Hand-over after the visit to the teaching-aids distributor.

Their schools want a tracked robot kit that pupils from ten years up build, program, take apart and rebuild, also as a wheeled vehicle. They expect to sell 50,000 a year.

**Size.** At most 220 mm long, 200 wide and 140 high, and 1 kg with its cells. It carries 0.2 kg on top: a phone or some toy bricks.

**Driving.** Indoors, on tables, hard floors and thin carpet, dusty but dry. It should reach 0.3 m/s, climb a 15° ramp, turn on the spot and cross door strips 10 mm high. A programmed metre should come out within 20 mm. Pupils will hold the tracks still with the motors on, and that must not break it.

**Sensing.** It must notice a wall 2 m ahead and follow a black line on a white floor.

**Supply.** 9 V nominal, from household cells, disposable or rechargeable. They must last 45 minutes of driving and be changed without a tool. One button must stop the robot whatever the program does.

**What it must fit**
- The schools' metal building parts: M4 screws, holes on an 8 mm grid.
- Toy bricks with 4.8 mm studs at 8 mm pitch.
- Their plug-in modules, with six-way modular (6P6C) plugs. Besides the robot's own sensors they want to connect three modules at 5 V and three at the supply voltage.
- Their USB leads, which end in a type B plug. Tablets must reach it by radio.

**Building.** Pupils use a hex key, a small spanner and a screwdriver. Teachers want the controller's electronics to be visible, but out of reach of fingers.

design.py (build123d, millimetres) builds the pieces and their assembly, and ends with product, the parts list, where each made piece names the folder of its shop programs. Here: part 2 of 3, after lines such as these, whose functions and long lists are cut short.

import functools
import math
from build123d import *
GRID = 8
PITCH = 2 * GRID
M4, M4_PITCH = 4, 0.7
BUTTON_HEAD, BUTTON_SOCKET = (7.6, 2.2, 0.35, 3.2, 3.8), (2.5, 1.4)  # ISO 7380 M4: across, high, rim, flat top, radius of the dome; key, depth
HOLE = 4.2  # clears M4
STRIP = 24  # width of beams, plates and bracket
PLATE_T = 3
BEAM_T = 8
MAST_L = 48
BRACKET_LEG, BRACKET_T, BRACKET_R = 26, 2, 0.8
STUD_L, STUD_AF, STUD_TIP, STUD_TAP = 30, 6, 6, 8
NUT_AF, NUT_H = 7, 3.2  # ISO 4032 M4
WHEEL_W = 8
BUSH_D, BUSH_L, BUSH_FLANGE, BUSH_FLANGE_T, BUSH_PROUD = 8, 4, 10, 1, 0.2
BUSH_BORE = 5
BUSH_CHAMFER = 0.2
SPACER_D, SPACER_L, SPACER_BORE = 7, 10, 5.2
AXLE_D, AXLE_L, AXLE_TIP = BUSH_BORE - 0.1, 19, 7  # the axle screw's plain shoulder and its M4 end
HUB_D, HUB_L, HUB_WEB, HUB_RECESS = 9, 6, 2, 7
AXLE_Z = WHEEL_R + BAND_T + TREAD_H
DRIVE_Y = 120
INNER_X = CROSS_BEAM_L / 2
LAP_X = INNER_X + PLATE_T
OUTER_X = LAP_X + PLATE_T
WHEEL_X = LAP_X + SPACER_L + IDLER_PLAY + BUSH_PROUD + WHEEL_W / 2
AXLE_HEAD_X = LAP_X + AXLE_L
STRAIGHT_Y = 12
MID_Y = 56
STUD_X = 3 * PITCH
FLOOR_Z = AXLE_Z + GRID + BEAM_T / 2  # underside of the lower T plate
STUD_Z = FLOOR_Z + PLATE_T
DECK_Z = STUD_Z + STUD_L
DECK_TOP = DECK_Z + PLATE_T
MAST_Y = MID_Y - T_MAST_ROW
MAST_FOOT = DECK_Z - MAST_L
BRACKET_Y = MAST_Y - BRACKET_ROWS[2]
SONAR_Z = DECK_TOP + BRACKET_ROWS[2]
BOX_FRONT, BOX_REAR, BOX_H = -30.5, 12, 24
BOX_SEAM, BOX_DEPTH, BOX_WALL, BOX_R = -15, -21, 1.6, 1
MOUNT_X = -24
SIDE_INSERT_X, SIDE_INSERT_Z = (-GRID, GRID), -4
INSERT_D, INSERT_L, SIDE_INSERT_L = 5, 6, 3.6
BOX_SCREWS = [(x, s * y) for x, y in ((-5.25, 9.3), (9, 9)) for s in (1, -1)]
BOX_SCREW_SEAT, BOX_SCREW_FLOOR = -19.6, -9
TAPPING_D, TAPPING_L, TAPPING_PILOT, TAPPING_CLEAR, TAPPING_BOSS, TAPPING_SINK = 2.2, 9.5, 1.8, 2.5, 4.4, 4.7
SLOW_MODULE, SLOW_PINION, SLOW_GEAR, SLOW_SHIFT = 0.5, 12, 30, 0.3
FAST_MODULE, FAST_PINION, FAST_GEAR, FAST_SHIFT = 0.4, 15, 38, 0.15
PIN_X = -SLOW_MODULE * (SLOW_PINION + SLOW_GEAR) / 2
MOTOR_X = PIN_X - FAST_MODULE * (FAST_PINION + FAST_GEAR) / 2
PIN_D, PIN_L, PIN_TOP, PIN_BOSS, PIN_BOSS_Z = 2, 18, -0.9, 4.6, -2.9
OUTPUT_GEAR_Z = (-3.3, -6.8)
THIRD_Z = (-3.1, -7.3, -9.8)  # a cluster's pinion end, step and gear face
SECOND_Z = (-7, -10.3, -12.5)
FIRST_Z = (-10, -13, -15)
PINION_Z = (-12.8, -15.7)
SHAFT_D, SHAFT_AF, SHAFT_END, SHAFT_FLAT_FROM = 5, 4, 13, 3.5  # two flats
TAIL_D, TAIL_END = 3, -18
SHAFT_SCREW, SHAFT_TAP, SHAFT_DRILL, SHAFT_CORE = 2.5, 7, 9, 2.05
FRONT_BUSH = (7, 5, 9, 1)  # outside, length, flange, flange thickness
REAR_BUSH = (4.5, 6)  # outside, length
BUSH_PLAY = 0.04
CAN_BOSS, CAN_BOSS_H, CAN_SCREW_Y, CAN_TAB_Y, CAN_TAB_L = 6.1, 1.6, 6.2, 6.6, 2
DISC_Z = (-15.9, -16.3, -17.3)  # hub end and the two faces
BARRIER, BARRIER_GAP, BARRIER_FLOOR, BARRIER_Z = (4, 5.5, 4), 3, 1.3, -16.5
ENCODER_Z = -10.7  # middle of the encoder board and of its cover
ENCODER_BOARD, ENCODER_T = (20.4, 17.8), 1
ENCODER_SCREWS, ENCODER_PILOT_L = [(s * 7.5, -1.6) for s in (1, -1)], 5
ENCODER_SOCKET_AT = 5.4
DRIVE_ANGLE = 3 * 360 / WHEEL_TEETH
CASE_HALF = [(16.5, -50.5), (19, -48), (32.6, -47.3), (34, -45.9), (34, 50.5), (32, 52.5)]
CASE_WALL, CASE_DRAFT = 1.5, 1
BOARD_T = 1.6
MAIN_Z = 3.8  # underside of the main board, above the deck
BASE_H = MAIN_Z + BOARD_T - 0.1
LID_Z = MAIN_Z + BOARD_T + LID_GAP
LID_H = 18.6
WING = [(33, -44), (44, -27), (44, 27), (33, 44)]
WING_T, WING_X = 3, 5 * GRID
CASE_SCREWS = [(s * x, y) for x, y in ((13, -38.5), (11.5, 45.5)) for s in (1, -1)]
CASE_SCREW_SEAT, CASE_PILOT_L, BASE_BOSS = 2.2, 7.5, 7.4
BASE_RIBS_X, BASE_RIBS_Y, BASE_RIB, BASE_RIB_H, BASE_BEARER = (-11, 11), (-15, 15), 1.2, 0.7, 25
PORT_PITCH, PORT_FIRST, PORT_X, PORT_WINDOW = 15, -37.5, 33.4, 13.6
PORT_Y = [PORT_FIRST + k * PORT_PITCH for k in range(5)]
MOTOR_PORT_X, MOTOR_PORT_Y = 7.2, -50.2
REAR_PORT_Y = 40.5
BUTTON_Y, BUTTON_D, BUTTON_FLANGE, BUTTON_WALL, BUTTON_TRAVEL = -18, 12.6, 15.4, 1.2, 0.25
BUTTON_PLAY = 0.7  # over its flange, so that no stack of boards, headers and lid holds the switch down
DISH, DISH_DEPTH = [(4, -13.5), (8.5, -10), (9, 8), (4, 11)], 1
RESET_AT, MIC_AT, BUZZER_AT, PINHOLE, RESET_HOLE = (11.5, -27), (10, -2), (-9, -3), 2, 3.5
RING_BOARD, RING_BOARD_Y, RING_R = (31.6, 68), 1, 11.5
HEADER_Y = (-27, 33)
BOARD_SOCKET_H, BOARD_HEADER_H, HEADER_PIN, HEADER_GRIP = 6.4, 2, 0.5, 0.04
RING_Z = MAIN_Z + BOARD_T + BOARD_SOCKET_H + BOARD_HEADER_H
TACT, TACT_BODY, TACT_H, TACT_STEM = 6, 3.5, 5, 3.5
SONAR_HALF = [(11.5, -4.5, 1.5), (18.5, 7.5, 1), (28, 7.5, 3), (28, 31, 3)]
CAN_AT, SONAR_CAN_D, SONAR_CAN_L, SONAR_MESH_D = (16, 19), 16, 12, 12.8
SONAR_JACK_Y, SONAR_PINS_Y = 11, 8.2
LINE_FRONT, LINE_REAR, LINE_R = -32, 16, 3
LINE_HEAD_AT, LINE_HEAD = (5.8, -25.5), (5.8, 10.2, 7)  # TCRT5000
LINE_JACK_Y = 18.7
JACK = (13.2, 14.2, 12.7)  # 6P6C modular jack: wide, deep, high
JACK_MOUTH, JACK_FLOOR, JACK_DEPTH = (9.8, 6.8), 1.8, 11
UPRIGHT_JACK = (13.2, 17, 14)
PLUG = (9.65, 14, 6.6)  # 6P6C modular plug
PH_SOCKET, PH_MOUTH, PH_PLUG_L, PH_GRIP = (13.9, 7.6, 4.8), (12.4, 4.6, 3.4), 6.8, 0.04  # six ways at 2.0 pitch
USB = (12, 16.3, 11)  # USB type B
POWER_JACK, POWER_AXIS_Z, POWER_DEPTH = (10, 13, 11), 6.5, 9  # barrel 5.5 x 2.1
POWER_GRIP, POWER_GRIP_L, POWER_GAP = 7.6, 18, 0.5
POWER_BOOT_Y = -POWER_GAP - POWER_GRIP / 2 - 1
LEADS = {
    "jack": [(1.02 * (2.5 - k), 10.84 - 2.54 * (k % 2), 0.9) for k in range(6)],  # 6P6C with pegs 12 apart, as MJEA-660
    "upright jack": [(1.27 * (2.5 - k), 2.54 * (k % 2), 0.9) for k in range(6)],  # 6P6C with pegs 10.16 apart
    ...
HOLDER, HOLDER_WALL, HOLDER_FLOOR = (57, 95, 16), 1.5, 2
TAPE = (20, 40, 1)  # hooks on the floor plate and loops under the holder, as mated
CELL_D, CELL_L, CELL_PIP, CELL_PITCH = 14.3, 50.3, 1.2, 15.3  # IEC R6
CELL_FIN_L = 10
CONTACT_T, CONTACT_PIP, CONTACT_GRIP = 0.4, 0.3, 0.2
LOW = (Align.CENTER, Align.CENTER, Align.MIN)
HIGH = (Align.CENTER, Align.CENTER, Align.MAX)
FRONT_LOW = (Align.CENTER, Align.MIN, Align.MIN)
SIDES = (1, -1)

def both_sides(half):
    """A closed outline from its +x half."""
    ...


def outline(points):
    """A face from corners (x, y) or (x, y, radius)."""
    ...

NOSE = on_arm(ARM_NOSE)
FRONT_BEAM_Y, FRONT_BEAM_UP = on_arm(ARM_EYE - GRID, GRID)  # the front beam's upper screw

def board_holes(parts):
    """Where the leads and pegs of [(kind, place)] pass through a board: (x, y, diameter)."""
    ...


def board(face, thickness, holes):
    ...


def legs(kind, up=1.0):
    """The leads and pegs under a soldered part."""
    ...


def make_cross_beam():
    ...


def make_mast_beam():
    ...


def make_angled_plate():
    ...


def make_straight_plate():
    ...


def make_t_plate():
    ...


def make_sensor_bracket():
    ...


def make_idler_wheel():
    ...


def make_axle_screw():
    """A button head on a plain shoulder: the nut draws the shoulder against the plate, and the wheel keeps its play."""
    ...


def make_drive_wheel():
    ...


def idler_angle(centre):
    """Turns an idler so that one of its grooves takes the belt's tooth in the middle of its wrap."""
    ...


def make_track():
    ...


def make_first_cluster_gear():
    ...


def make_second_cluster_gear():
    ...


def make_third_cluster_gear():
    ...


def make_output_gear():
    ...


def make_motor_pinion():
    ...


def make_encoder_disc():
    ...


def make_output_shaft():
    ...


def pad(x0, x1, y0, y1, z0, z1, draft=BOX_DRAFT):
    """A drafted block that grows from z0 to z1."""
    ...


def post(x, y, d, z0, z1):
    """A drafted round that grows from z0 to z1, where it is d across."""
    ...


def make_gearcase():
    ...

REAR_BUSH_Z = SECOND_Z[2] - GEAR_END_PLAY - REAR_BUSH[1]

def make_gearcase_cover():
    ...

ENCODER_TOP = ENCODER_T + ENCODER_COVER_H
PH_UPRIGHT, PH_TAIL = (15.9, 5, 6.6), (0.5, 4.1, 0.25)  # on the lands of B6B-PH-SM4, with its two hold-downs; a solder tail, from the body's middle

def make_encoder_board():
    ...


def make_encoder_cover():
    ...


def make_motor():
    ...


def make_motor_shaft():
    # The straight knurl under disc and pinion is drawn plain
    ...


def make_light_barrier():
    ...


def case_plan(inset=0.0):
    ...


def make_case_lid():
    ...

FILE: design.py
def make_case_base():
    flare = BASE_H * math.tan(math.radians(CASE_DRAFT))
    with BuildPart() as base:
        extrude(case_plan(-flare), BASE_H, taper=CASE_DRAFT)
        for s in SIDES:
            extrude(outline([(s * x, y, 4 if x > WING_X else 0) for x, y in WING]), WING_T, taper=CASE_DRAFT)
        extrude(Plane.XY.offset(BASE_H) * case_plan(CASE_WALL), CASE_WALL - BASE_H, taper=CASE_DRAFT, mode=Mode.SUBTRACT)
        root, low = CASE_WALL - 0.2, CASE_WALL + BASE_RIB_H
        for x in BASE_RIBS_X:
            add(pad(x - BASE_RIB / 2, x + BASE_RIB / 2, CASE_HALF[0][1] + 1, CASE_HALF[-1][1] - 1, root, low))
        for y in BASE_RIBS_Y:  # between the sockets' pegs they rise, and carry the board where plugs are pushed in
            for reach, top in ((WING[0][0], low), (BASE_BEARER, MAIN_Z - 0.1)):
                add(pad(-reach, reach, y - BASE_RIB / 2, y + BASE_RIB / 2, root, top))
        add([post(x, y, BASE_BOSS, CASE_WALL - 0.2, MAIN_Z) for x, y in CASE_SCREWS])
        with Locations(*CASE_SCREWS):
            Cylinder(TAPPING_SINK / 2, CASE_SCREW_SEAT, align=LOW, mode=Mode.SUBTRACT)
            Cylinder(TAPPING_CLEAR / 2, MAIN_Z, align=LOW, mode=Mode.SUBTRACT)
        with GridLocations(2 * WING_X, GRID, 2, 7):
            Cylinder(HOLE / 2 + 0.1, WING_T, align=LOW, mode=Mode.SUBTRACT)
    return base.part


BUTTON_Z = RING_Z + BOARD_T + TACT_H  # the button's stem stands on the switch
BUTTON_H = LID_Z + LID_H - 0.2 - BUTTON_Z
BUTTON_FLANGE_Z = LID_Z + LID_H - DISH_DEPTH - CASE_WALL - BUTTON_PLAY - BUTTON_Z  # top of its flange


def make_power_button():
    r, flange, wall, stem = BUTTON_D / 2, BUTTON_FLANGE / 2, BUTTON_WALL, TACT_STEM / 2 - 0.3
    with BuildPart() as button:
        with BuildSketch(Plane.XZ):
            Polygon((0, 0), (stem, 0), (stem + 0.06, BUTTON_H - wall), (r - wall - 0.06, BUTTON_H - wall), (r - wall, BUTTON_FLANGE_Z - wall), (flange, BUTTON_FLANGE_Z - wall),
                    (flange - 0.02, BUTTON_FLANGE_Z), (r, BUTTON_FLANGE_Z), (r - 0.04, BUTTON_H - 0.4), (r - 0.44, BUTTON_H), (0, BUTTON_H), align=None)
        revolve(axis=Axis.Z)
    return button.part


# Soldered parts, placed on the top face of their board (or under it, turned over).
def on_top(x, y, turn=0, thickness=BOARD_T):
    return Location((x, y, thickness), (0, 0, turn))


def underneath(x, y):
    return Location((x, y, 0), (0, 180, 0))


PORTS = [on_top(s * PORT_X, y, s * 90) for s in (-1, 1) for y in PORT_Y]  # ports 1 to 10
MOTOR_PORTS = [on_top(s * MOTOR_PORT_X, MOTOR_PORT_Y) for s in SIDES]
USB_PLACE = on_top(PORT_X, REAR_PORT_Y, 90)
POWER_PLACE = on_top(-PORT_X, REAR_PORT_Y, -90)
BOARD_SOCKETS = [on_top(0, y) for y in HEADER_Y]
BOARD_HEADERS = [underneath(0, y) for y in HEADER_Y]
TACT_PLACE, MICROPHONE = on_top(0, BUTTON_Y), on_top(*MIC_AT)
SONAR_JACK, SONAR_PINS = on_top(0, SONAR_JACK_Y), on_top(0, SONAR_PINS_Y)
TRANSDUCERS = [underneath(s * CAN_AT[0], CAN_AT[1]) for s in SIDES]
LINE_JACK = on_top(0, LINE_JACK_Y, 180)
LINE_HEADS = [underneath(s * LINE_HEAD_AT[0], LINE_HEAD_AT[1]) for s in SIDES]
ENCODER_SOCKET = on_top(0, ENCODER_SOCKET_AT, thickness=ENCODER_T)
ENCODER_BARRIER = underneath(0, BARRIER_Z - ENCODER_Z)
SONAR_HOLES = [(x, 0, HOLE + 0.1) for x in (-GRID, 0, GRID)]
LINE_HOLES = [(s * GRID, -k * GRID, HOLE + 0.1) for s in SIDES for k in range(3)]
MAIN_HOLES = [(x, y, TAPPING_CLEAR + 0.1) for x, y in CASE_SCREWS]


def make_main_board():
    parts = [("jack", p) for p in PORTS] + [("motor socket", p) for p in MOTOR_PORTS] + [("row", p) for p in BOARD_SOCKETS] + [("usb", USB_PLACE), ("power jack", POWER_PLACE)]
    return board(case_plan(CASE_WALL + 0.4), BOARD_T, MAIN_HOLES + board_holes(parts))


def make_ring_board():
    with BuildSketch(mode=Mode.PRIVATE) as shape:
        with Locations((0, RING_BOARD_Y)):
            RectangleRounded(*RING_BOARD, 2)
    return board(shape.sketch, BOARD_T, board_holes([("row", p) for p in BOARD_HEADERS] + [("tact", TACT_PLACE), ("microphone", MICROPHONE)]))


def make_ultrasonic_board():
    return board(outline(both_sides(SONAR_HALF)), BOARD_T, SONAR_HOLES + board_holes([("upright jack", SONAR_JACK), ("spare pins", SONAR_PINS)] + [("transducer", p) for p in TRANSDUCERS]))


def make_line_board():
    shape = outline(both_sides([(STRIP / 2, LINE_FRONT, LINE_R), (STRIP / 2, LINE_REAR, LINE_R)]))
    return board(shape, BOARD_T, LINE_HOLES + board_holes([("jack", LINE_JACK)] + [("line head", p) for p in LINE_HEADS]))


# ================================================================ bought electrical parts
def jack_cavity():
    """The mouth of a modular jack, from y = 0 inward, with the two ledges that the plug's latch drops behind."""
    wide, high = JACK_MOUTH
    with BuildPart(mode=Mode.PRIVATE) as cavity:
        with Locations((0, 0, JACK_FLOOR)):
            Box(wide, JACK_DEPTH, high, align=FRONT_LOW)
            Box(6.2, JACK_DEPTH, high + 1.5, align=FRONT_LOW)
            Box(4.1, JACK_DEPTH, high + 3.2, align=FRONT_LOW)
        with Locations((0, 1.5, JACK_FLOOR)):
            Box(6.2, JACK_DEPTH - 1.5, high + 3.2, align=FRONT_LOW)
    return cavity.part


def make_modular_jack():
    with BuildPart() as jack:
        Box(*JACK, align=FRONT_LOW)
        add(jack_cavity(), mode=Mode.SUBTRACT)
        add(legs("jack"))
    return jack.part


UPRIGHT_MOUTH = Location((0, 1.5, UPRIGHT_JACK[2]), (-90, 0, 0))


def make_upright_jack():
    with BuildPart() as jack:
        with Locations((0, -1, 0)):
            Box(*UPRIGHT_JACK, align=FRONT_LOW)
        with Locations(UPRIGHT_MOUTH):
            add(jack_cavity(), mode=Mode.SUBTRACT)
        add(legs("upright jack"))
    return jack.part


def make_modular_plug():
    """As it sits in a jack."""
    wide, long, high = PLUG
    top, ledge = JACK_FLOOR + high, JACK_FLOOR + JACK_MOUTH[1] + 1.5
    with BuildPart() as plug:
        with Locations((0, JACK_DEPTH - long, JACK_FLOOR)):
            Box(wide, long, high, align=FRONT_LOW)
        with BuildSketch(Plane.YZ):  # latch
            Polygon((JACK_DEPTH - 0.5, top), (JACK_DEPTH - 0.5, top + 0.8), (1.55, ledge + 0.5), (1.55, ledge - 0.2), (JACK_DEPTH - 2, top + 0.3), (JACK_DEPTH - 2, top), align=None)
        extrude(amount=3, both=True)
        with BuildSketch(Plane.YZ):  # its thumb tab
            Polygon((1.55, ledge + 0.5), (-3, ledge + 1.4), (-3, ledge + 0.7), (1.55, ledge - 0.2), align=None)
        extrude(amount=1.6, both=True)
    return plug.part


def make_motor_socket():
    with BuildPart() as socket:
        Box(*PH_SOCKET, align=FRONT_LOW)
        with Locations((0, 0, (PH_SOCKET[2] - PH_MOUTH[2]) / 2)):
            Box(*PH_MOUTH, align=FRONT_LOW, mode=Mode.SUBTRACT)
        with Locations((0, 0, PH_SOCKET[2] / 2)):
            Box(3, PH_MOUTH[1], PH_SOCKET[2], align=FRONT_LOW, mode=Mode.SUBTRACT)  # keyway
        add(legs("motor socket", 0.5))
    return socket.part


ENCODER_MOUTH = Location((0, -PH_SOCKET[2] / 2, PH_UPRIGHT[2]), (-90, 0, 0))


def make_encoder_socket():
    with BuildPart() as socket:
        Box(*PH_UPRIGHT, align=LOW)
        with Locations(*[(x, -PH_TAIL[1]) for x, _, _ in LEADS["row"]]):
            Box(*PH_TAIL, align=FRONT_LOW)
        with Locations((0, 0, PH_UPRIGHT[2])):
            Box(PH_MOUTH[0], PH_MOUTH[2], PH_MOUTH[1], align=HIGH, mode=Mode.SUBTRACT)
            with Locations((0, PH_SOCKET[2] / 2)):
                Box(3, PH_SOCKET[2], PH_MOUTH[1], align=HIGH, mode=Mode.SUBTRACT)  # keyway
    return socket.part


def make_motor_plug():
    """As it sits in a socket."""
    wide, deep, high = PH_MOUTH
    with BuildPart() as plug:
        with Locations((0, deep - PH_PLUG_L, (PH_SOCKET[2] - high) / 2)):
            Box(wide + PH_GRIP, PH_PLUG_L, high, align=FRONT_LOW)
            Box(wide + 1.2, 1, high, align=FRONT_LOW)
            Box(2.8, PH_PLUG_L, high + 0.6, align=FRONT_LOW)  # key
    return plug.part


def make_usb_socket():
    with BuildPart() as socket:
        Box(*USB, align=FRONT_LOW)
        with BuildSketch(Plane.XZ):
            add(outline(both_sides([(4.25, 1.6), (4.25, 7.9), (2.8, 9.4)])))
            with Locations((0, 5.3)):
                Rectangle(5.6, 3.2, mode=Mode.SUBTRACT)
        extrude(amount=-8.9, mode=Mode.SUBTRACT)
        add(legs("usb"))
    return socket.part


def make_power_jack():
    with BuildPart() as jack:
        Box(*POWER_JACK, align=FRONT_LOW)
        with BuildSketch(Plane.XZ):
            with Locations((0, POWER_AXIS_Z)):
                Circle(3)
                Circle(1.05, mode=Mode.SUBTRACT)
        extrude(amount=-POWER_DEPTH, mode=Mode.SUBTRACT)
        add(legs("power jack"))
    return jack.part


def make_power_plug():
    """An angled barrel plug, as it sits in its jack."""
    with BuildPart() as plug:
        with BuildSketch(Plane.XZ.offset(POWER_GAP)):
            with Locations((0, POWER_AXIS_Z)):
                Circle(2.75)
                Circle(1.05, mode=Mode.SUBTRACT)
        extrude(amount=-POWER_DEPTH - POWER_GAP)
        with BuildSketch(Plane.XZ.offset(POWER_GAP)):
            with Locations((0, POWER_AXIS_Z)):
                Circle(POWER_GRIP / 2)
        extrude(amount=POWER_GRIP + 1)
        fillet(plug.faces().sort_by(Axis.Y)[0].edges(), 1.5)
        with Locations((0, POWER_BOOT_Y, POWER_AXIS_Z)):
            Cone(2.2, POWER_GRIP / 2 - 1, POWER_GRIP_L, align=HIGH)
    return plug.part


def make_board_socket():
    with BuildPart() as socket:
        Box(12.4, 2.4, BOARD_SOCKET_H, align=LOW)
        with Locations(*[(x, y, BOARD_SOCKET_H) for x, y, _ in LEADS["row"]]):
            Box(HEADER_PIN - HEADER_GRIP, HEADER_PIN, 4.5, align=HIGH, mode=Mode.SUBTRACT)
        add(legs("row"))
    return socket.part


def make_board_header():
    with BuildPart() as header:
        Box(12, 2, BOARD_HEADER_H, align=LOW)
        with Locations(*[(x, y, BOARD_HEADER_H) for x, y, _ in LEADS["row"]]):
            Box(HEADER_PIN, HEADER_PIN, 4, align=LOW)
        add(legs("row"))
    return header.part


def make_switch_body():
    with BuildPart() as body:
        Box(TACT, TACT, TACT_BODY, align=LOW)
        with Locations((0, 0, TACT_BODY)):
            Cylinder(TACT_STEM / 2 + 0.03, 1.5 + BUTTON_TRAVEL, align=HIGH, mode=Mode.SUBTRACT)
        add(legs("tact", 1.5))
    return body.part


def make_switch_plunger():
    with BuildPart() as plunger:
        with Locations((0, 0, TACT_H)):
            Cylinder(TACT_STEM / 2, TACT_H - TACT_BODY + 1.5, align=HIGH)
    return plunger.part


def make_transducer():
    r, mesh = SONAR_CAN_D / 2, SONAR_MESH_D / 2
    with BuildPart() as can:
        Cylinder(r, SONAR_CAN_L, align=LOW)
        fillet(can.edges().group_by(Axis.Z)[-1], 0.7)
        with Locations((0, 0, 3)):
            Cylinder(mesh, SONAR_CAN_L, align=LOW, mode=Mode.SUBTRACT)
            Cone(1, 3.6, 4, align=LOW)  # sound cone
        add(legs("transducer"))
    return can.part


def make_transducer_mesh():
    with BuildPart() as mesh:
        with BuildSketch(Plane.XY.offset(SONAR_CAN_L - 1.2)):
            Circle(SONAR_MESH_D / 2)
            with Locations(*[(x, y) for x in range(-5, 6) for y in range(-5, 6) if math.hypot(x, y) < SONAR_MESH_D / 2 - 0.8]):
                Rectangle(0.6, 0.6, mode=Mode.SUBTRACT)
        extrude(amount=0.3)
    return mesh.part


def make_line_head():
    with BuildPart() as head:
        Box(*LINE_HEAD, align=LOW)
        chamfer(head.edges().filter_by(Axis.Z).group_by(Axis.Y)[-1], 0.6)  # the lamp's end
        with Locations(*[(0, s * 2.4, LINE_HEAD[2]) for s in SIDES]):
            Cylinder(1.7, 1.5, align=HIGH, mode=Mode.SUBTRACT)
            with Locations((0, 0, -1.6)):
                Sphere(1.4)
        add(legs("line head"))
    return head.part


CELL_Z = HOLDER_FLOOR + CELL_D / 2
CELL_ROWS = [((k - 2.5) * CELL_PITCH, -1 if k % 2 else 1) for k in range(6)]  # y, and the way the plus pole points
HOLDER_END = HOLDER[0] / 2 - HOLDER_WALL
CELL_TIP = HOLDER_END - CONTACT_T - CONTACT_PIP
CELL_FIN = [(0.2, HOLDER_FLOOR), (0.2, CELL_Z + 0.9), (0.9, CELL_Z + 3.1), (0.9, CELL_Z + 3.4), (0.2, CELL_Z + 5)]


def make_battery_holder():
    wide, long, high = HOLDER
    with BuildPart() as tray:
        Box(*HOLDER, align=LOW)
        fillet(tray.edges().filter_by(Axis.Z), 1)
        with Locations((0, 0, HOLDER_FLOOR)):
            Box(wide - 2 * HOLDER_WALL, long - 2 * HOLDER_WALL, high, align=LOW, mode=Mode.SUBTRACT)
            with GridLocations(0, CELL_PITCH, 1, 5):
                Box(wide - 2 * HOLDER_WALL, 1.2, 3.5, align=LOW)
        with BuildSketch(Plane.YZ):  # fins that the cells snap past
            with GridLocations(CELL_PITCH, 0, len(CELL_ROWS) + 1, 1):
                add(outline(both_sides(CELL_FIN)))
        extrude(amount=CELL_FIN_L / 2, both=True)
    return tray.part


def make_tape():
    with BuildPart() as tape:
        with BuildSketch():
            RectangleRounded(*TAPE[:2], 2)
        extrude(amount=TAPE[2])
    return tape.part


def make_battery_contacts():
    """Plates that join the six cells in series, with a pip for each plus pole and a spring for each minus pole."""
    wire, gap = 0.6, HOLDER_END - CONTACT_T + CELL_TIP - CELL_L
    rise = gap - wire / 2 + CONTACT_GRIP
    coil = Helix(pitch=rise / 2.5, height=rise, radius=4, cone_angle=-35)
    with BuildPart(mode=Mode.PRIVATE) as spring:
        with BuildSketch(Plane(coil @ 0, z_dir=coil % 0)):
            Circle(wire / 2)
        sweep(path=coil, is_frenet=True)
    with BuildPart() as contacts:
        for k, (y, way) in enumerate(CELL_ROWS):
            with Locations(*[(s * (HOLDER_END - CONTACT_T / 2), y, CELL_Z + 0.5) for s in SIDES]):
                Box(CONTACT_T, 10, 11)
            if k < 5:
                with Locations((way * (HOLDER_END - CONTACT_T / 2), y + CELL_PITCH / 2, CELL_Z)):
                    Box(CONTACT_T, CELL_PITCH, 3)
            with Locations(Location((way * (HOLDER_END - CONTACT_T), y, CELL_Z), (0, -90 * way, 0))):
                Cone(2.2, 1.6, CONTACT_PIP, align=LOW)
            with Locations(Location((-way * (HOLDER_END - CONTACT_T), y, CELL_Z), (0, 90 * way, 0))):
                add(spring.part)
    return contacts.part


def make_cell():
    with BuildPart() as cell:
        Cylinder(CELL_D / 2, CELL_L - CELL_PIP, align=LOW)
        chamfer(cell.edges().filter_by(GeomType.CIRCLE), 0.4)
        Cylinder(2.55, CELL_L, align=LOW)
    return cell.part


# ================================================================ bought mechanical parts
def make_button_screw(length):
    """ISO 7380 M4."""
    (head, high, rim, top, dome), (key, deep) = BUTTON_HEAD, BUTTON_SOCKET
    with BuildPart() as screw:
        with BuildSketch(Plane.XZ):
            with BuildLine():
                Polyline((top / 2, high), (0, high), (0, -length), (1.55, -length), (M4 / 2, 0.45 - length), (M4 / 2, 0), (head / 2, 0), (head / 2, rim))
                RadiusArc((head / 2, rim), (top / 2, high), -dome)
            make_face()
        revolve(axis=Axis.Z)
        with BuildSketch(Plane.XY.offset(high)):
            RegularPolygon(key / 2, 6, major_radius=False)
        extrude(amount=-deep, mode=Mode.SUBTRACT)
    return screw.part


def make_pan_screw(d, length, head, high, point):
    """A pan head with a cross recess; point is the length of the tapered tip."""
    with BuildPart() as screw:
        with BuildSketch(Plane.XZ):
            add(outline([(0, -length), (max(d / 2 - point, 0.2), -length), (d / 2, point - length), (d / 2, 0), (head / 2, 0), (head / 2, high, high / 2), (0, high)]))
        revolve(axis=Axis.Z)
        with Locations((0, 0, high)):
            with PolarLocations(0, 2, angular_range=180):
                Box(head / 2, d / 4, 0.6 * high, align=HIGH, mode=Mode.SUBTRACT)
    return screw.part


def make_nut():
    corner, c = NUT_AF / math.sqrt(3), 0.44
    with BuildPart() as nut:
        with BuildSketch(Plane.XZ):
            Polygon((M4 / 2, 0), (NUT_AF / 2, 0), (corner + 0.1, c), (corner + 0.1, NUT_H - c), (NUT_AF / 2, NUT_H), (M4 / 2, NUT_H), align=None)
        revolve(axis=Axis.Z)
        with BuildSketch():
            RegularPolygon(corner, 6, rotation=30)
        extrude(amount=NUT_H, mode=Mode.INTERSECT)
    return nut.part


def make_stud():
    with BuildPart() as stud:
        with BuildSketch():
            RegularPolygon(STUD_AF / 2, 6, major_radius=False, rotation=30)
        extrude(amount=STUD_L)
        Cylinder(M4 / 2, STUD_L + STUD_TIP, align=LOW)
        chamfer(stud.edges().group_by(Axis.Z)[-1], 0.4)
        Cylinder(M4 / 2, STUD_TAP, align=LOW, mode=Mode.SUBTRACT)
    return stud.part


def make_sleeve(bore, outside, length, flange=0, flange_t=0):
    """A spacer, insert or bush, from z = 0 up; a flange lies at z = 0."""
    with BuildPart() as sleeve:
        Cylinder(outside / 2, length, align=LOW)
        chamfer(sleeve.edges().filter_by(GeomType.CIRCLE), BUSH_CHAMFER)
        if flange:
            Cylinder(flange / 2, flange_t, align=LOW)
        Cylinder(bore / 2, length, align=LOW, mode=Mode.SUBTRACT)
    return sleeve.part


def make_face_insert():
    with BuildPart() as insert:
        Cylinder(INSERT_D / 2, INSERT_L, align=HIGH)
        Cylinder(M4 / 2, INSERT_L, align=HIGH, mode=Mode.SUBTRACT)
    return insert.part


def make_gear_pin():
    with BuildPart() as pin:
        Cylinder(PIN_D / 2, PIN_L, align=LOW)
        chamfer(pin.edges().filter_by(GeomType.CIRCLE), 0.2)
    return pin.part


# ================================================================ places
def facing(side, x, y, z):
    """A place on one side of the robot: its z points outward and its x rearward."""
    return Plane((side * x, y, z), x_dir=(0, 1, 0), z_dir=(side, 0, 0)).location


def meshed(angle, teeth, mate_teeth, toward):
    """The angle of a mating gear whose centre lies in the direction toward."""
    return (toward + 180 + 180 / mate_teeth - (angle - toward) * teeth / mate_teeth) % (360 / mate_teeth)


FLIP = Rot(180, 0, 0)
THIRD_ANGLE = meshed(DRIVE_ANGLE, SLOW_GEAR, SLOW_PINION, 180)
SECOND_ANGLE = meshed(THIRD_ANGLE, SLOW_GEAR, SLOW_PINION, 0)
FIRST_ANGLE = meshed(SECOND_ANGLE, SLOW_GEAR, SLOW_PINION, 180)
PINION_ANGLE = meshed(FIRST_ANGLE, FAST_GEAR, FAST_PINION, 180)
GEARMOTORS = [facing(s, LAP_X, DRIVE_Y, AXLE_Z) for s in SIDES]
MOTORS = [g * Pos(MOTOR_X, 0, BOX_DEPTH) for g in GEARMOTORS]
ENCODERS = [g * Plane((BOX_FRONT, 0, ENCODER_Z), x_dir=(0, -1, 0), z_dir=(-1, 0, 0)).location for g in GEARMOTORS]
IDLER_AXLES = [(s, centre) for s in SIDES for centre in ((0, 0), NOSE)]
IDLERS = [facing(s, WHEEL_X, y, AXLE_Z + z) * Rot(0, 0, s * idler_angle((y, z))) for s, (y, z) in IDLER_AXLES]
STUDS = [(s * STUD_X, MID_Y + k * GRID) for s in SIDES for k in (-1, 1)]
CASE = Pos(0, MID_Y, DECK_TOP)
MAIN = CASE * Pos(0, 0, MAIN_Z)
RING = CASE * Pos(0, 0, RING_Z)
SONAR = Plane((0, BRACKET_Y - BOARD_T, SONAR_Z), x_dir=(-1, 0, 0), z_dir=(0, 1, 0)).location
LINE = Pos(0, MAST_Y, MAST_FOOT - BOARD_T)
BATTERY = Pos(0, MID_Y, STUD_Z + 2 * TAPE[2])
MODULAR_PLUGS = [SONAR * SONAR_JACK * UPRIGHT_MOUTH, MAIN * PORTS[9], LINE * LINE_JACK, MAIN * PORTS[8]]
MOTOR_PLUGS = [MAIN * p for p in MOTOR_PORTS] + [e * ENCODER_SOCKET * ENCODER_MOUTH for e in ENCODERS]

if __name__ == "__main__":
    cross_beam, angled_plate, straight_plate, t_plate = make_cross_beam(), make_angled_plate(), make_straight_plate(), make_t_plate()
    idler_wheel, drive_wheel, track, axle_screw = make_idler_wheel(), make_drive_wheel(), make_track(), make_axle_screw()

    idler_bush, spacer = make_sleeve(BUSH_BORE, BUSH_D, BUSH_L, BUSH_FLANGE, BUSH_FLANGE_T), make_sleeve(SPACER_BORE, SPACER_D, SPACER_L)
    gearcase, gearcase_cover, encoder_cover, encoder_board = make_gearcase(), make_gearcase_cover(), make_encoder_cover(), make_encoder_board()
    output_shaft, output_gear, pinion, disc = make_output_shaft(), make_output_gear(), make_motor_pinion(), make_encoder_disc()
    first, second, third = make_first_cluster_gear(), make_second_cluster_gear(), make_third_cluster_gear()
    front_bush, rear_bush = make_sleeve(SHAFT_D + BUSH_PLAY, *FRONT_BUSH), make_sleeve(TAIL_D + BUSH_PLAY, *REAR_BUSH)
    face_insert, side_insert = make_face_insert(), make_sleeve(M4, INSERT_D, SIDE_INSERT_L)
    motor, motor_shaft, gear_pin, barrier = make_motor(), make_motor_shaft(), make_gear_pin(), make_light_barrier()
    jack, plug, motor_socket, encoder_socket, motor_plug = make_modular_jack(), make_modular_plug(), make_motor_socket(), make_encoder_socket(), make_motor_plug()
    board_socket, board_header, cell = make_board_socket(), make_board_header(), make_cell()
    transducer, mesh, line_head = make_transducer(), make_transducer_mesh(), make_line_head()
    screw8, screw10, screw16 = (make_button_screw(length) for length in (8, 10, 16))
    tapping, motor_screw, wheel_screw = make_pan_screw(TAPPING_D, TAPPING_L, 4.2, 1.8, 1.7), make_pan_screw(2, 4, 4, 1.6, 0.24), make_pan_screw(SHAFT_SCREW, 8, 5, 2.1, 0.3)
    stud, nut, tape = make_stud(), make_nut(), make_tape()
    assembly = Compound(children=[
        Pos(0, MID_Y, AXLE_Z + GRID) * cross_beam,  # Cross beam-1
        Location((0, FRONT_BEAM_Y, AXLE_Z + FRONT_BEAM_UP - GRID), (90, 0, 0)) * cross_beam,  # Cross beam-2
        Plane((0, MAST_Y, MAST_FOOT + MAST_L / 2), x_dir=(0, 0, 1), z_dir=(0, -1, 0)).location * make_mast_beam(),  # Mast beam-1
        *[facing(1, x, 0, AXLE_Z) * angled_plate for x in (INNER_X, -LAP_X)],  # Angled plate
        *[facing(1, x, STRAIGHT_Y, AXLE_Z) * straight_plate for x in (LAP_X, -OUTER_X)],  # Straight plate
        Location((0, MID_Y, FLOOR_Z), (0, 0, 180)) * t_plate,  # T plate-1
        Pos(0, MID_Y, DECK_Z) * t_plate,  # T plate-2
        Pos(0, BRACKET_Y, DECK_TOP) * make_sensor_bracket(),  # Sensor bracket-1
        *[Pos(x, y, STUD_Z) * stud for x, y in STUDS],  # Stud
        *[Pos(x, y, FLOOR_Z - BEAM_T) * FLIP * screw16 for x, y in STUDS],  # Screw M4x16
        *[Pos(x, y, DECK_TOP) * nut for x, y in STUDS],  # Nut M4
        *[facing(s, OUTER_X, MID_Y + k * GRID, AXLE_Z + GRID) * screw10 for s in SIDES for k in (-1, 1)],  # Screw M4x10
        *[facing(s, LAP_X, FRONT_BEAM_Y, AXLE_Z + FRONT_BEAM_UP - k * PITCH) * screw8 for s in SIDES for k in (0, 1)],  # Screw M4x8
        *[g * Pos(MOUNT_X, k * GRID, PLATE_T) * screw8 for g in GEARMOTORS for k in SIDES],  # Screw M4x8
        *[Pos(s * GRID, MAST_Y, DECK_TOP + BRACKET_T) * screw10 for s in SIDES],  # Screw M4x10
        *[place * idler_wheel for place in IDLERS],  # Idler wheel
        *[place * turn * Pos(0, 0, -WHEEL_W / 2 - BUSH_PROUD) * idler_bush for place in IDLERS for turn in (Rot(0, 0, 0), FLIP)],  # Idler bush
        *[facing(s, LAP_X, y, AXLE_Z + z) * spacer for s, (y, z) in IDLER_AXLES],  # Axle spacer
        *[facing(s, AXLE_HEAD_X, y, AXLE_Z + z) * axle_screw for s, (y, z) in IDLER_AXLES],  # Axle screw
        *[facing(s, INNER_X - NUT_H, y, AXLE_Z + z) * nut for s, (y, z) in IDLER_AXLES],  # Nut M4
        *[g * Location((0, 0, WHEEL_X - LAP_X), (0, 0, DRIVE_ANGLE)) * drive_wheel for g in GEARMOTORS],  # Drive wheel
        *[g * Pos(0, 0, SHAFT_END + HUB_WEB) * wheel_screw for g in GEARMOTORS],  # Wheel screw
        *[facing(1, s * WHEEL_X, 0, AXLE_Z) * track for s in SIDES],  # Track
        *[g * gearcase for g in GEARMOTORS],  # Gearcase
        *[g * gearcase_cover for g in GEARMOTORS],  # Gearcase cover
        *[g * Pos(MOUNT_X, k * GRID, 0) * face_insert for g in GEARMOTORS for k in SIDES],  # Face insert
        *[g * Location((x, k * (BOX_H / 2 - 0.1), SIDE_INSERT_Z), (k * 90, 0, 0)) * side_insert for g in GEARMOTORS for k in SIDES for x in SIDE_INSERT_X],  # Side insert
        *[g * Pos(0, 0, -BOX_WALL - FRONT_BUSH[3]) * front_bush for g in GEARMOTORS],  # Front bush
        *[g * Pos(0, 0, REAR_BUSH_Z) * rear_bush for g in GEARMOTORS],  # Rear bush
        *[g * Pos(PIN_X, 0, PIN_TOP - PIN_L) * gear_pin for g in GEARMOTORS],  # Gear pin
        *[g * Rot(0, 0, DRIVE_ANGLE) * output_shaft for g in GEARMOTORS],  # Output shaft
        *[g * Location((0, 0, OUTPUT_GEAR_Z[1]), (0, 0, DRIVE_ANGLE)) * output_gear for g in GEARMOTORS],  # Output gear
        *[g * Location((PIN_X, 0, THIRD_Z[2]), (0, 0, THIRD_ANGLE)) * third for g in GEARMOTORS],  # Third cluster gear
        *[g * Location((0, 0, SECOND_Z[2]), (0, 0, SECOND_ANGLE)) * second for g in GEARMOTORS],  # Second cluster gear
        *[g * Location((PIN_X, 0, FIRST_Z[2]), (0, 0, FIRST_ANGLE)) * first for g in GEARMOTORS],  # First cluster gear
        *[g * Location((MOTOR_X, 0, PINION_Z[1]), (0, 0, PINION_ANGLE)) * pinion for g in GEARMOTORS],  # Motor pinion
        *[g * Pos(MOTOR_X, 0, DISC_Z[2]) * disc for g in GEARMOTORS],  # Encoder disc
        *[m * motor for m in MOTORS],  # Motor
        *[m * motor_shaft for m in MOTORS],  # Motor shaft
        *[m * Pos(0, k * CAN_SCREW_Y, BOX_WALL) * motor_screw for m in MOTORS for k in SIDES],  # Motor screw
        *[g * Pos(x, y, BOX_SCREW_SEAT) * FLIP * tapping for g in GEARMOTORS for x, y in BOX_SCREWS],  # Tapping screw
        *[e * encoder_board for e in ENCODERS],  # Encoder board
        *[e * ENCODER_BARRIER * barrier for e in ENCODERS],  # Encoder light barrier
        *[e * ENCODER_SOCKET * encoder_socket for e in ENCODERS],  # Encoder socket
        *[e * encoder_cover for e in ENCODERS],  # Encoder cover
        *[e * Pos(x, y, ENCODER_TOP) * tapping for e in ENCODERS for x, y in ENCODER_SCREWS],  # Tapping screw
        BATTERY * make_battery_holder(),  # Battery holder-1
        BATTERY * make_battery_contacts(),  # Battery contacts-1
        *[BATTERY * Location((way * (CELL_TIP - CELL_L), y, CELL_Z), (0, 90 * way, 0)) * cell for y, way in CELL_ROWS],  # Cell
        Pos(0, MID_Y, STUD_Z) * tape,  # Hook tape-1
        BATTERY * Pos(0, 0, -TAPE[2]) * tape,  # Loop tape-1
        CASE * make_case_base(),  # Case base-1
        CASE * Pos(0, 0, LID_Z) * make_case_lid(),  # Case lid-1
        CASE * Pos(0, BUTTON_Y, BUTTON_Z) * make_power_button(),  # Power button-1
        *[CASE * Pos(x, y, CASE_SCREW_SEAT) * FLIP * tapping for x, y in CASE_SCREWS],  # Tapping screw
        *[CASE * Pos(s * WING_X, 0, WING_T) * screw10 for s in SIDES],  # Screw M4x10
        *[Pos(s * WING_X, MID_Y, DECK_Z - NUT_H) * nut for s in SIDES],  # Nut M4
        MAIN * make_main_board(),  # Main board-1
        *[MAIN * p * jack for p in PORTS],  # RJ25 socket
        *[MAIN * p * motor_socket for p in MOTOR_PORTS],  # Motor socket
        MAIN * USB_PLACE * make_usb_socket(),  # USB socket-1
        MAIN * POWER_PLACE * make_power_jack(),  # Power jack-1
        MAIN * POWER_PLACE * make_power_plug(),  # Power plug-1
        *[MAIN * p * board_socket for p in BOARD_SOCKETS],  # Board socket
        RING * make_ring_board(),  # Ring board-1
        *[RING * p * board_header for p in BOARD_HEADERS],  # Board header
        RING * TACT_PLACE * make_switch_body(),  # Power switch-1
        RING * TACT_PLACE * make_switch_plunger(),  # Switch plunger-1
        SONAR * make_ultrasonic_board(),  # Ultrasonic board-1
        *[SONAR * p * transducer for p in TRANSDUCERS],  # Ultrasonic transducer
        *[SONAR * p * mesh for p in TRANSDUCERS],  # Transducer mesh
        SONAR * SONAR_JACK * make_upright_jack(),  # Upright RJ25 socket-1
        *[SONAR * Pos(s * GRID, 0, 0) * FLIP * screw8 for s in SIDES],  # Screw M4x8
        *[SONAR * Pos(s * GRID, 0, BOARD_T + BRACKET_T) * nut for s in SIDES],  # Nut M4
        LINE * make_line_board(),  # Line board-1
        *[LINE * p * line_head for p in LINE_HEADS],  # Line sensor head
        LINE * LINE_JACK * jack,  # RJ25 socket-11
        *[LINE * Pos(s * GRID, 0, 0) * FLIP * screw8 for s in SIDES],  # Screw M4x8
        *[place * plug for place in MODULAR_PLUGS],  # RJ25 plug
        *[place * motor_plug for place in MOTOR_PLUGS],  # Motor plug
    ])

    # ============================================================ product
    def copies(name, *numbers):
        return [f"{name}-{n}" for n in numbers]

    def world(place, x=0.0, y=0.0, z=0.0):
        return [round(v, 2) for v in (place * Pos(x, y, z)).position]

    def way(place, x=0.0, y=0.0, z=0.0):
        return [round(v, 3) for v in (Location(place.position * -1) * place * Pos(x, y, z)).position]

    def put(names, direction, travel=40):
        return {"put": [names] if isinstance(names, str) else names, "from": list(direction), "travel": travel}

    def made(name, material, finish, **more):
        return {name: {"folder": name.lower().replace(" ", "_"), "material": material, "finish": finish, **more}}

    def bought(name, sold_as, material, finish, grams, **more):
        return {name: {"bought": sold_as, "material": material, "finish": finish, "grams": grams, **more}}

    def thread(d, pitch, start, end, male=False):
        return {"male": male, "d": d, "pitch": pitch, "from": list(start), "to": list(end)}

    BLUE, GEARCASE_BLUE, PCB = "#1296db anodised aluminium", "#2fb4e9 plastic", "black plastic"
    UP, DOWN, FORE, AFT = (0, 0, 1), (0, 0, -1), (0, -1, 0), (0, 1, 0)
    MOTOR_NAME = "brushed DC motor 180, 7.4 V, 13900 rpm, 0.24 A free, 0.75 A rated, with knurled shaft and suppression capacitor"
    HOLDER_NAME = "battery holder 6 x AA, 95 x 57 x 16, open, with leads, 9 V"
    SWITCH_NAME = "miniature push switch for boards, 6 square, 5 high, 3.5 N, 50 mA"
    TRANSDUCER_NAME = "ultrasonic transducer 40 kHz, 16 x 12"
    pieces = {
        **made("Cross beam", "aluminium 6063-T6", BLUE), **made("Mast beam", "aluminium 6063-T6", BLUE), **made("Sensor bracket", "aluminium 6063-T6", BLUE),
        **made("Angled plate", "aluminium 6061-T6", BLUE), **made("Straight plate", "aluminium 6061-T6", BLUE), **made("T plate", "aluminium 6061-T6", BLUE),
        **made("Idler wheel", "acetal (POM)", "black plastic"), **made("Drive wheel", "acetal (POM)", "black plastic"), **made("Track", "rubber EPDM", "black rubber"),
        **made("Gearcase", "PA6-GF30", GEARCASE_BLUE), **made("Gearcase cover", "PA6-GF30", GEARCASE_BLUE), **made("Encoder cover", "PA6-GF30", GEARCASE_BLUE),
        **made("Output shaft", "free-cutting steel 11SMnPb30", "blackened steel"), **made("Output gear", "sintered steel", "steel"), **made("Third cluster gear", "sintered steel", "steel"),
        **made("Second cluster gear", "sintered bronze", "bronze"), **made("First cluster gear", "PA6", "white plastic"), **made("Motor pinion", "acetal (POM)", "white plastic"),
        **made("Encoder disc", "acetal (POM)", "black plastic"),
        **made("Axle screw", "bolt steel 23MnB4", "nickel", threads=[thread(M4, M4_PITCH, (0, 0, -AXLE_L - 1.5 * M4_PITCH), (0, 0, -AXLE_L - AXLE_TIP), True)]),
        **made("Case base", "PC", "clear"), **made("Case lid", "PC", "clear"), **made("Power button", "PC", "clear"),
        **made("Main board", "FR4", PCB), **made("Ring board", "FR4", PCB), **made("Ultrasonic board", "FR4", PCB), **made("Line board", "FR4", PCB), **made("Encoder board", "FR4", "green plastic"),
        "Screw M4x8": {"bought": "ISO7380 M4x8", "finish": "nickel"}, "Screw M4x10": {"bought": "ISO7380 M4x10", "finish": "nickel"},
        "Screw M4x16": {"bought": "ISO7380 M4x16", "finish": "nickel"}, "Nut M4": {"bought": "ISO4032 M4", "finish": "nickel"},
        # Wheel and motor screws come with a locking patch, which is not drawn
        "Wheel screw": {"bought": "ISO7045 M2.5x8", "finish": "blackened steel"}, "Motor screw": {"bought": "ISO7045 M2x4"}, "Tapping screw": {"bought": "TAPPING 2.2x9.5"},
        **bought("Gear pin", "hardened dowel pin 2 m6 x 18, steel, ISO 8734", "hardened steel", "steel", 0.44),
        "Face insert": {"bought": "INSERT M4x6"}, "Cell": {"bought": "CELL AA", "finish": "#34363b paint", "grams": 23},
        **bought("Side insert", "knurled brass heat-set insert M4 x 3.6", "brass", "brass", 0.2, threads=[thread(M4, M4_PITCH, (0, 0, 0), (0, 0, SIDE_INSERT_L))]),
        **bought("Stud", "male-female hexagon standoff M4 x 30 + 6, 6 across flats, brass", "brass", "brass", 7.6,
                 threads=[thread(M4, M4_PITCH, (0, 0, 0), (0, 0, STUD_TAP)), thread(M4, M4_PITCH, (0, 0, STUD_L), (0, 0, STUD_L + STUD_TIP), True)]),
        **bought("Idler bush", "flanged sintered bush 5 x 8 x 4, flange 10 x 1", "sintered bronze", "brass", 1),
        **bought("Front bush", "flanged sintered bush 5 x 7 x 5, flange 9 x 1", "sintered bronze", "bronze", 0.8),
        **bought("Rear bush", "wrapped composite bush 3 x 4.5 x 6", "steel, lined with bronze and PTFE", "zinc steel", 0.4),
        **bought("Axle spacer", "round spacer M5 x 10, bore 5.2, outside 7, nylon", "nylon", "#dedcd6 plastic", 0.2),
        **bought("Motor", MOTOR_NAME, "steel", "zinc steel", 31, threads=[thread(2, 0.4, (0, s * CAN_SCREW_Y, 0), (0, s * CAN_SCREW_Y, -3.5)) for s in SIDES]),
        **bought("Motor shaft", MOTOR_NAME, "steel", "steel", 1),
        **bought("Encoder light barrier", "two-channel transmissive optical encoder sensor TCUT1300, 5.5 x 4 x 4", "plastic", "black plastic", 0.1),
        **bought("Encoder socket", "wire-to-board socket HPI 2.0, 6 ways, upright, surface mount, 3 A", "nylon", "white plastic", 0.5),
        **bought("Motor socket", "wire-to-board socket HPI 2.0, 6 ways, side entry, 3 A", "nylon", "white plastic", 0.5),
        **bought("Motor plug", "crimp plug HPI 2.0, 6 ways, keyed, 3 A", "nylon", "white plastic", 0.4),
        **bought("RJ25 socket", "modular jack 6P6C, side entry, 1.5 A", "PBT", "black plastic", 2.2),
        **bought("Upright RJ25 socket", "modular jack 6P6C, top entry, 1.5 A", "PBT", "black plastic", 2.8),
        **bought("RJ25 plug", "modular plug 6P6C with latch", "PC", "clear", 1.1),
        **bought("USB socket", "USB type B socket, side entry", "steel", "nickel", 3),
        **bought("Power jack", "DC barrel jack 5.5 x 2.1 for boards, shielded, 8 A", "PBT", "black plastic", 2.2),
        **bought("Power plug", "DC barrel plug 5.5 x 2.1, angled, 8 A", "PVC", "black plastic", 3),
        **bought("Board socket", "pin socket 1 x 6, 2.0 pitch, 2 A", "phosphor bronze contacts in PBT", "black plastic", 0.3), **bought("Board header", "pin header 1 x 6, 2.0 pitch, 2 A", "brass pins in PBT", "black plastic", 0.2),
        **bought("Power switch", SWITCH_NAME, "nylon", "black plastic", 0.25), **bought("Switch plunger", SWITCH_NAME, "nylon", "black plastic", 0.04),
        **bought("Ultrasonic transducer", TRANSDUCER_NAME, "aluminium", "aluminium", 2), **bought("Transducer mesh", TRANSDUCER_NAME, "steel", "blackened steel", 0.1),
        **bought("Line sensor head", "reflective infrared sensor TCRT5000", "plastic", "#3c3f44 plastic", 0.4),
        **bought("Hook tape", "self-adhesive hook tape 20 x 40", "nylon", "black plastic", 0.3), **bought("Loop tape", "self-adhesive loop tape 20 x 40", "nylon", "black plastic", 0.3),
        **bought("Battery holder", HOLDER_NAME, "ABS", "black plastic", 16), **bought("Battery contacts", HOLDER_NAME, "spring steel, nickel plated", "nickel", 4, flexible=True),
    }

    bodies, joints, couples, drives = {"frame": [], "power button": ["Power button-1", "Switch plunger-1"]}, [], [], []
    joins = [[name, "Battery holder-1", "snap"] for name in copies("Cell", *range(1, 7))]
    joins += [["Hook tape-1", "T plate-1", "glue"], ["Loop tape-1", "Battery holder-1", "glue"]]
    joins += [["Loop tape-1", "Hook tape-1", "rests"]]
    gearmotor_steps, side_steps, plugged = [], [], [("Power plug-1", "Power jack-1")]
    for n, (s, hand) in enumerate(zip(SIDES, ("left", "right")), 1):
        g, out, inward = GEARMOTORS[n - 1], (s, 0, 0), (-s, 0, 0)
        pair, four = (2 * n - 1, 2 * n), range(4 * n - 3, 4 * n + 1)
        drive = f"{hand} drive"
        # The gear train from the wheel back to the motor: name, copies, where its axis lies, ratio to the one before, the two that mesh.
        train = [(drive, [f"Drive wheel-{n}", f"Wheel screw-{n}", f"Output shaft-{n}", f"Output gear-{n}"], 0, None, f"Output gear-{n}"),
                 (f"{hand} third cluster", [f"Third cluster gear-{n}"], PIN_X, -SLOW_GEAR / SLOW_PINION, f"Third cluster gear-{n}"),
                 (f"{hand} second cluster", [f"Second cluster gear-{n}"], 0, -SLOW_GEAR / SLOW_PINION, f"Second cluster gear-{n}"),
                 (f"{hand} first cluster", [f"First cluster gear-{n}"], PIN_X, -SLOW_GEAR / SLOW_PINION, f"First cluster gear-{n}"),
                 (f"{hand} rotor", [f"Motor shaft-{n}", f"Motor pinion-{n}", f"Encoder disc-{n}"], MOTOR_X, -FAST_GEAR / FAST_PINION, f"Motor pinion-{n}")]
        for before, (name, members, x, ratio, gear) in zip([None, *train], train):
            bodies[name] = members
            joints.append({"name": name, "type": "hinge", "on": "frame", "moves": name, "at": world(g, x), "axis": [1, 0, 0]})
            if before:
                couples.append({"follows": name, "drive": before[0], "ratio": ratio, "between": [gear, before[4]]})
        # 39.6 to 1 from the rotor: 0.08 N m at 0.75 A, 350 rpm free. The gear pin gets a film of synthetic PTFE grease before its two clusters go on.
        # The fast stage's teeth, acetal on nylon, run dry, and the sintered gears hold oil in their pores, so nothing is flung at the encoder
        drives.append({"joint": drive, "by": [f"Motor-{n}", f"Motor shaft-{n}"], "rated": 0.08, "peak": 0.5, "speed": 350 * 6, "brake": False})
        for k, place in zip(pair, ("low", "nose")):
            name, bushes = f"{hand} {place} idler", copies("Idler bush", 2 * k - 1, 2 * k)
            bodies[name] = [f"Idler wheel-{k}", *bushes]
            joints.append({"name": name, "type": "hinge", "on": "frame", "moves": name, "at": world(IDLERS[k - 1]), "axis": [1, 0, 0]})
            couples.append({"follows": name, "drive": drive, "between": [f"Idler wheel-{k}", f"Drive wheel-{n}"], "belt": f"Track-{n}"})
            joins += [[bush, f"Idler wheel-{k}", "press"] for bush in bushes]
            side_steps += [{"group": name, "steps": [{"put": [f"Idler wheel-{k}"]}, put(bushes[0], inward, 10), put(bushes[1], out, 10), put(f"Axle screw-{k}", out, 30), put(f"Axle spacer-{k}", inward, 20)]},
                           put(f"@{name}", out), put(f"Nut M4-{4 + k}", inward, 10)]
        joins += [[insert, f"Gearcase-{n}", "press"] for insert in (*copies("Face insert", *pair), *copies("Side insert", *four))]  # pressed in hot, and held by their knurls
        joins += [[f"Front bush-{n}", f"Gearcase-{n}", "press"], [f"Gear pin-{n}", f"Gearcase-{n}", "press"], [f"Rear bush-{n}", f"Gearcase cover-{n}", "press"],
                  [f"Output gear-{n}", f"Output shaft-{n}", "press"], [f"Motor pinion-{n}", f"Motor shaft-{n}", "press"], [f"Encoder disc-{n}", f"Motor shaft-{n}", "press"],
                  [f"Encoder light barrier-{n}", f"Encoder board-{n}", "solder"], [f"Encoder socket-{n}", f"Encoder board-{n}", "solder"]]
        plugged += [(f"Motor plug-{n}", f"Motor socket-{n}"), (f"Motor plug-{n + 2}", f"Encoder socket-{n}"), (f"Board header-{n}", f"Board socket-{n}")]
        gearmotor_steps += [
            {"group": f"{hand} output", "steps": [{"put": [f"Output shaft-{n}"]}, put(f"Output gear-{n}", inward, 20)]},
            {"group": f"{hand} motor", "steps": [{"put": [f"Gearcase cover-{n}"]}, put(f"Rear bush-{n}", out, 10), put([f"Motor-{n}", f"Motor shaft-{n}"], inward, 20),
                                                 put(copies("Motor screw", *pair), out, 15), put(f"Encoder disc-{n}", out, 15), put(f"Motor pinion-{n}", out, 15)]},
            {"group": f"{hand} encoder", "steps": [{"put": [f"Encoder board-{n}"]}, put(f"Encoder light barrier-{n}", AFT, 10), put(f"Encoder socket-{n}", FORE, 10)]},
            {"group": f"{hand} gearmotor", "steps": [
                {"put": [f"Gearcase-{n}"]}, put(copies("Face insert", *pair), out, 10), put(copies("Side insert", *four[:2]), way(g, y=1), 10), put(copies("Side insert", *four[2:]), way(g, y=-1), 10),
                put([f"Front bush-{n}", f"Gear pin-{n}"], inward, 25), put(f"@{hand} output", inward, 35), put(f"Third cluster gear-{n}", inward, 25), put(f"Second cluster gear-{n}", inward, 25),
                put(f"First cluster gear-{n}", inward, 25), put(f"@{hand} motor", inward, 20), put(copies("Tapping screw", *four), inward, 20), put(f"@{hand} encoder", FORE, 15),
                put(f"Encoder cover-{n}", FORE, 15), put(copies("Tapping screw", 8 + pair[0], 8 + pair[1]), FORE, 15), put(f"Motor plug-{n + 2}", FORE, 10)]}]
        side_steps += [put(f"Drive wheel-{n}", out, 20), put(f"Wheel screw-{n}", out, 15)]

    joints.append({"name": "power button", "type": "slide", "on": "frame", "moves": "power button", "at": world(CASE, 0, BUTTON_Y, BUTTON_Z), "axis": [0, 0, -1], "range": [0, BUTTON_TRAVEL],
                   "holds_by": ["Switch plunger-1", "Power switch-1"]})  # it keeps no setting: the switch's dome pushes it back
    main_parts = [*copies("RJ25 socket", *range(1, 11)), *copies("Motor socket", 1, 2), *copies("Board socket", 1, 2), "USB socket-1", "Power jack-1"]
    soldered = {"Main board-1": main_parts, "Ring board-1": [*copies("Board header", 1, 2), "Power switch-1"],
                "Ultrasonic board-1": [*copies("Ultrasonic transducer", 1, 2), "Upright RJ25 socket-1"], "Line board-1": [*copies("Line sensor head", 1, 2), "RJ25 socket-11"]}
    joins += [[part, pcb, "solder"] for pcb, parts in soldered.items() for part in parts]
    joins += [[plug_name, socket, "press"] for plug_name, socket in plugged]
    joins += [[f"RJ25 plug-{n}", socket, "snap"] for n, socket in enumerate(("Upright RJ25 socket-1", "RJ25 socket-10", "RJ25 socket-11", "RJ25 socket-9"), 1)]
    LEFT, RIGHT = (1, 0, 0), (-1, 0, 0)
    order = [
        *gearmotor_steps,
        {"group": "ring board", "steps": [{"put": ["Ring board-1"]}, put(copies("Board header", 1, 2), DOWN, 10), put(["Power switch-1", "Switch plunger-1"], UP, 10)]},
        {"group": "both boards", "steps": [{"put": ["Main board-1"]}, put(main_parts, UP, 10), put("@ring board", UP, 15)]},  # plugged together in the open
        {"group": "controller", "steps": [{"put": ["Case lid-1"]}, put("Power button-1", DOWN, 25), put("@both boards", DOWN, 25), put("Case base-1", DOWN, 10),
                                          put(copies("Tapping screw", 13, 14, 15, 16), DOWN, 15)]},
        {"group": "ultrasonic sensor", "steps": [{"put": ["Ultrasonic board-1"]}, put(["Ultrasonic transducer-1", "Transducer mesh-1"], FORE, 10), put(["Ultrasonic transducer-2", "Transducer mesh-2"], FORE, 10),
                                                 put("Upright RJ25 socket-1", AFT, 10), put("RJ25 plug-1", AFT, 15)]},
        {"group": "line sensor", "steps": [{"put": ["Line board-1"]}, put(copies("Line sensor head", 1, 2), DOWN, 10), put("RJ25 socket-11", UP, 10), put("RJ25 plug-3", AFT, 15)]},
        {"group": "battery", "steps": [{"put": ["Battery holder-1", "Battery contacts-1"]}, put("Loop tape-1", DOWN, 10), put(copies("Cell", *range(1, 7)), UP, 20)]},
        {"put": ["Cross beam-1"]}, put("T plate-1", UP), put(copies("Stud", 1, 2, 3, 4), UP), put(copies("Screw M4x16", 1, 2, 3, 4), DOWN, 20), put("Hook tape-1", UP, 10),
        put("Angled plate-1", LEFT), put("Straight plate-1", LEFT), put(copies("Screw M4x10", 1, 2), LEFT, 15),
        put("Angled plate-2", RIGHT), put("Straight plate-2", RIGHT), put(copies("Screw M4x10", 3, 4), RIGHT, 15),
        put("Cross beam-2", UP), put(copies("Screw M4x8", 1, 2), LEFT, 15), put(copies("Screw M4x8", 3, 4), RIGHT, 15),
        put("@left gearmotor", AFT, 60), put(copies("Screw M4x8", 5, 6), LEFT, 15), put("@right gearmotor", AFT, 60), put(copies("Screw M4x8", 7, 8), RIGHT, 15),
        *side_steps,
        put("T plate-2", UP), put(copies("Nut M4", 1, 2, 3, 4), UP, 10), put("Mast beam-1", DOWN, 60), put("Sensor bracket-1", UP), put(copies("Screw M4x10", 5, 6), UP, 30),
        put("@line sensor", DOWN, 20), put(copies("Screw M4x8", 11, 12), DOWN, 15),
        put("@ultrasonic sensor", FORE), put(copies("Screw M4x8", 9, 10), FORE, 15), put(copies("Nut M4", 11, 12), AFT, 10),
        put("@controller", UP), put(copies("Screw M4x10", 7, 8), UP, 30), put(copies("Nut M4", 9, 10), DOWN, 10),
        {"put": ["@battery"], "path": [[0, 0, 4], [0, 130, 0]]},  # the same way out to change the cells, with no tool
        put(copies("Motor plug", 1, 2), FORE, 10), put(copies("RJ25 plug", 2, 4), LEFT, 15), put("Power plug-1", RIGHT, 15),
        {"put": ["Track-1"], "in_place": "wound"}, {"put": ["Track-2"], "in_place": "wound"},  # closed loops, stretched over the wheels by hand
    ]

    def flat_cable(d, strands, route, first, last, finish="black rubber"):
        """Strands side by side along a route of (point, direction across the cable), which leaves along first and arrives along last."""
        points = [Vector(p) for p, _ in route]
        ways = [Vector(first), *(((b - a).normalized() + (c - b).normalized()).normalized() for a, b, c in zip(points, points[1:], points[2:])), Vector(last)]
        across = [(Vector(u) - w * w.dot(Vector(u))).normalized() for (_, u), w in zip(route, ways)]
        return [{"d": d, "finish": finish, "through": [["frame", [round(v, 2) for v in p + u * (d * (k - (strands - 1) / 2))], [round(v, 3) for v in w]] for p, u, w in zip(points, across, ways)]}
                for k in range(strands)]

    modular_ends = [world(p, 0, JACK_DEPTH - PLUG[1], JACK_FLOOR + PLUG[2] / 2) for p in MODULAR_PLUGS]
    motor_ends = [world(p, 0, PH_MOUTH[1] - PH_PLUG_L, PH_SOCKET[2] / 2) for p in MOTOR_PLUGS]
    ultrasonic_route = [(modular_ends[0], LEFT), ((3, 2.5, 107), (1, 0, 0.4)), ((12, 0, 100), (1, 0.2, 0.8)), ((17, -11, 93), (1, 0.4, 0.4)), ((19, -18, 83), (1, 0.5, 0.2)), ((22.5, -18, 71), (1, 0.4, 0.3)),
                        ((30, -13, 63), (0.8, -0.2, 0.8)), ((38, -2, 62), UP), ((45, 14, 68), (-0.7, 0, 0.7)), ((48.5, 33, 76.5), RIGHT), ((48, 52, 77.6), RIGHT), ((48, 66, 77.6), RIGHT), ((47, 75, 80), (-0.8, -0.6, 0)),
                        ((41.5, 78.5, 82), FORE), (modular_ends[1], FORE)]
    line_route = [(modular_ends[2], LEFT), ((5, 32, 26), (0.8, -0.6, 0)), ((20, 37, 27), FORE), ((36, 34, 31), FORE), ((48, 32, 42), FORE), ((53.4, 40, 55), FORE), ((53.8, 52, 69), FORE),
                  ((52.5, 58, 79.5), FORE), ((45, 63, 83.3), FORE), (modular_ends[3], FORE)]
    front_loops = {1: [((9.5, -4, 81), (-0.6, -0.4, 0.7)), ((17, -10.5, 78), (0.3, 0, 1)), ((24.5, -7, 70), (0.2, 0, 1)), ((32, 6, 65), UP), ((36, 32, 61), UP)],
                   -1: [((-10, -4, 81), (0.6, -0.4, 0.7)), ((-20, -7, 74), (-0.5, 0, 1)), ((-29.5, -4, 63), (-0.7, 0, 0.7)), ((-37.5, 2, 50), (-0.5, 0, 1)), ((-39, 30, 45), UP)]}
    rear_loops = {1: [((37.5, 58, 61), UP), ((41.5, 72, 64.5), (0.1, 0, 1)), ((49, 73.5, 61), (0.8, 0, 0.6)), ((49.5, 73.5, 49), (1, 0, -0.15)), ((46, 73.5, 36), (1, 0, 0.1)), ((49, 73.5, 26.5), (0.5, 0, 1))],
                  -1: [((-36.5, 52, 50), UP), ((-37.5, 66, 46), UP), ((-41.5, 73.5, 37), (-0.7, 0, 0.7)), ((-48, 73.5, 27), (-0.4, 0, 1))]}
    # Supply rails:
    #   battery, 7.2 to 9 V from six AA cells: 8 A barrel plug, resettable fuse that holds 2.6 A, reverse-polarity and on/off transistors; it feeds the two bridges and the converter
    #   ports 1 to 4, the battery's voltage through a 1.1 A resettable fuse of their own
    #   5 V, 2 A from the step-down converter: controller, ring board (1 A with all lamps white), encoders, ports 5 to 10;  3.3 V, 0.3 A from a linear regulator: radio and gyroscope
    #   USB, 5 V, 0.5 A through a resettable fuse and a diode: the 5 V rail alone; a second diode keeps it off the motor rail
    # Loads and inputs:
    #   left and right motor, 0.75 A rated: a 4.1 A bridge each, limited to 3.4 A; wires 1 and 2 of each six-wire ribbon (3 A), then two wires from the encoder board to the brush tabs.
    #     A 1.1 A resettable fuse in each motor's lead opens about a second into a stall
    #   left and right encoder, 5 V, 15 mA: interrupt inputs, wires 3 to 6 of the same ribbons
    #   ultrasonic sensor, 5 V, 15 mA: port 10;  line sensor, 5 V, 35 mA: port 9; each has its own regulator, and a flat six-core cable, drawn as three strands of its thickness
    #   on/off button: on the ring board, through the pin headers; it is the stop too: it flips a flip-flop that cuts the battery from bridges, ports and converter, whatever the controller does
    # Both ribbons and both sensor cables are wired pin 1 to pin 1.
    cables = flat_cable(2.2, 3, ultrasonic_route, AFT, RIGHT) + flat_cable(2.2, 3, line_route, AFT, RIGHT)
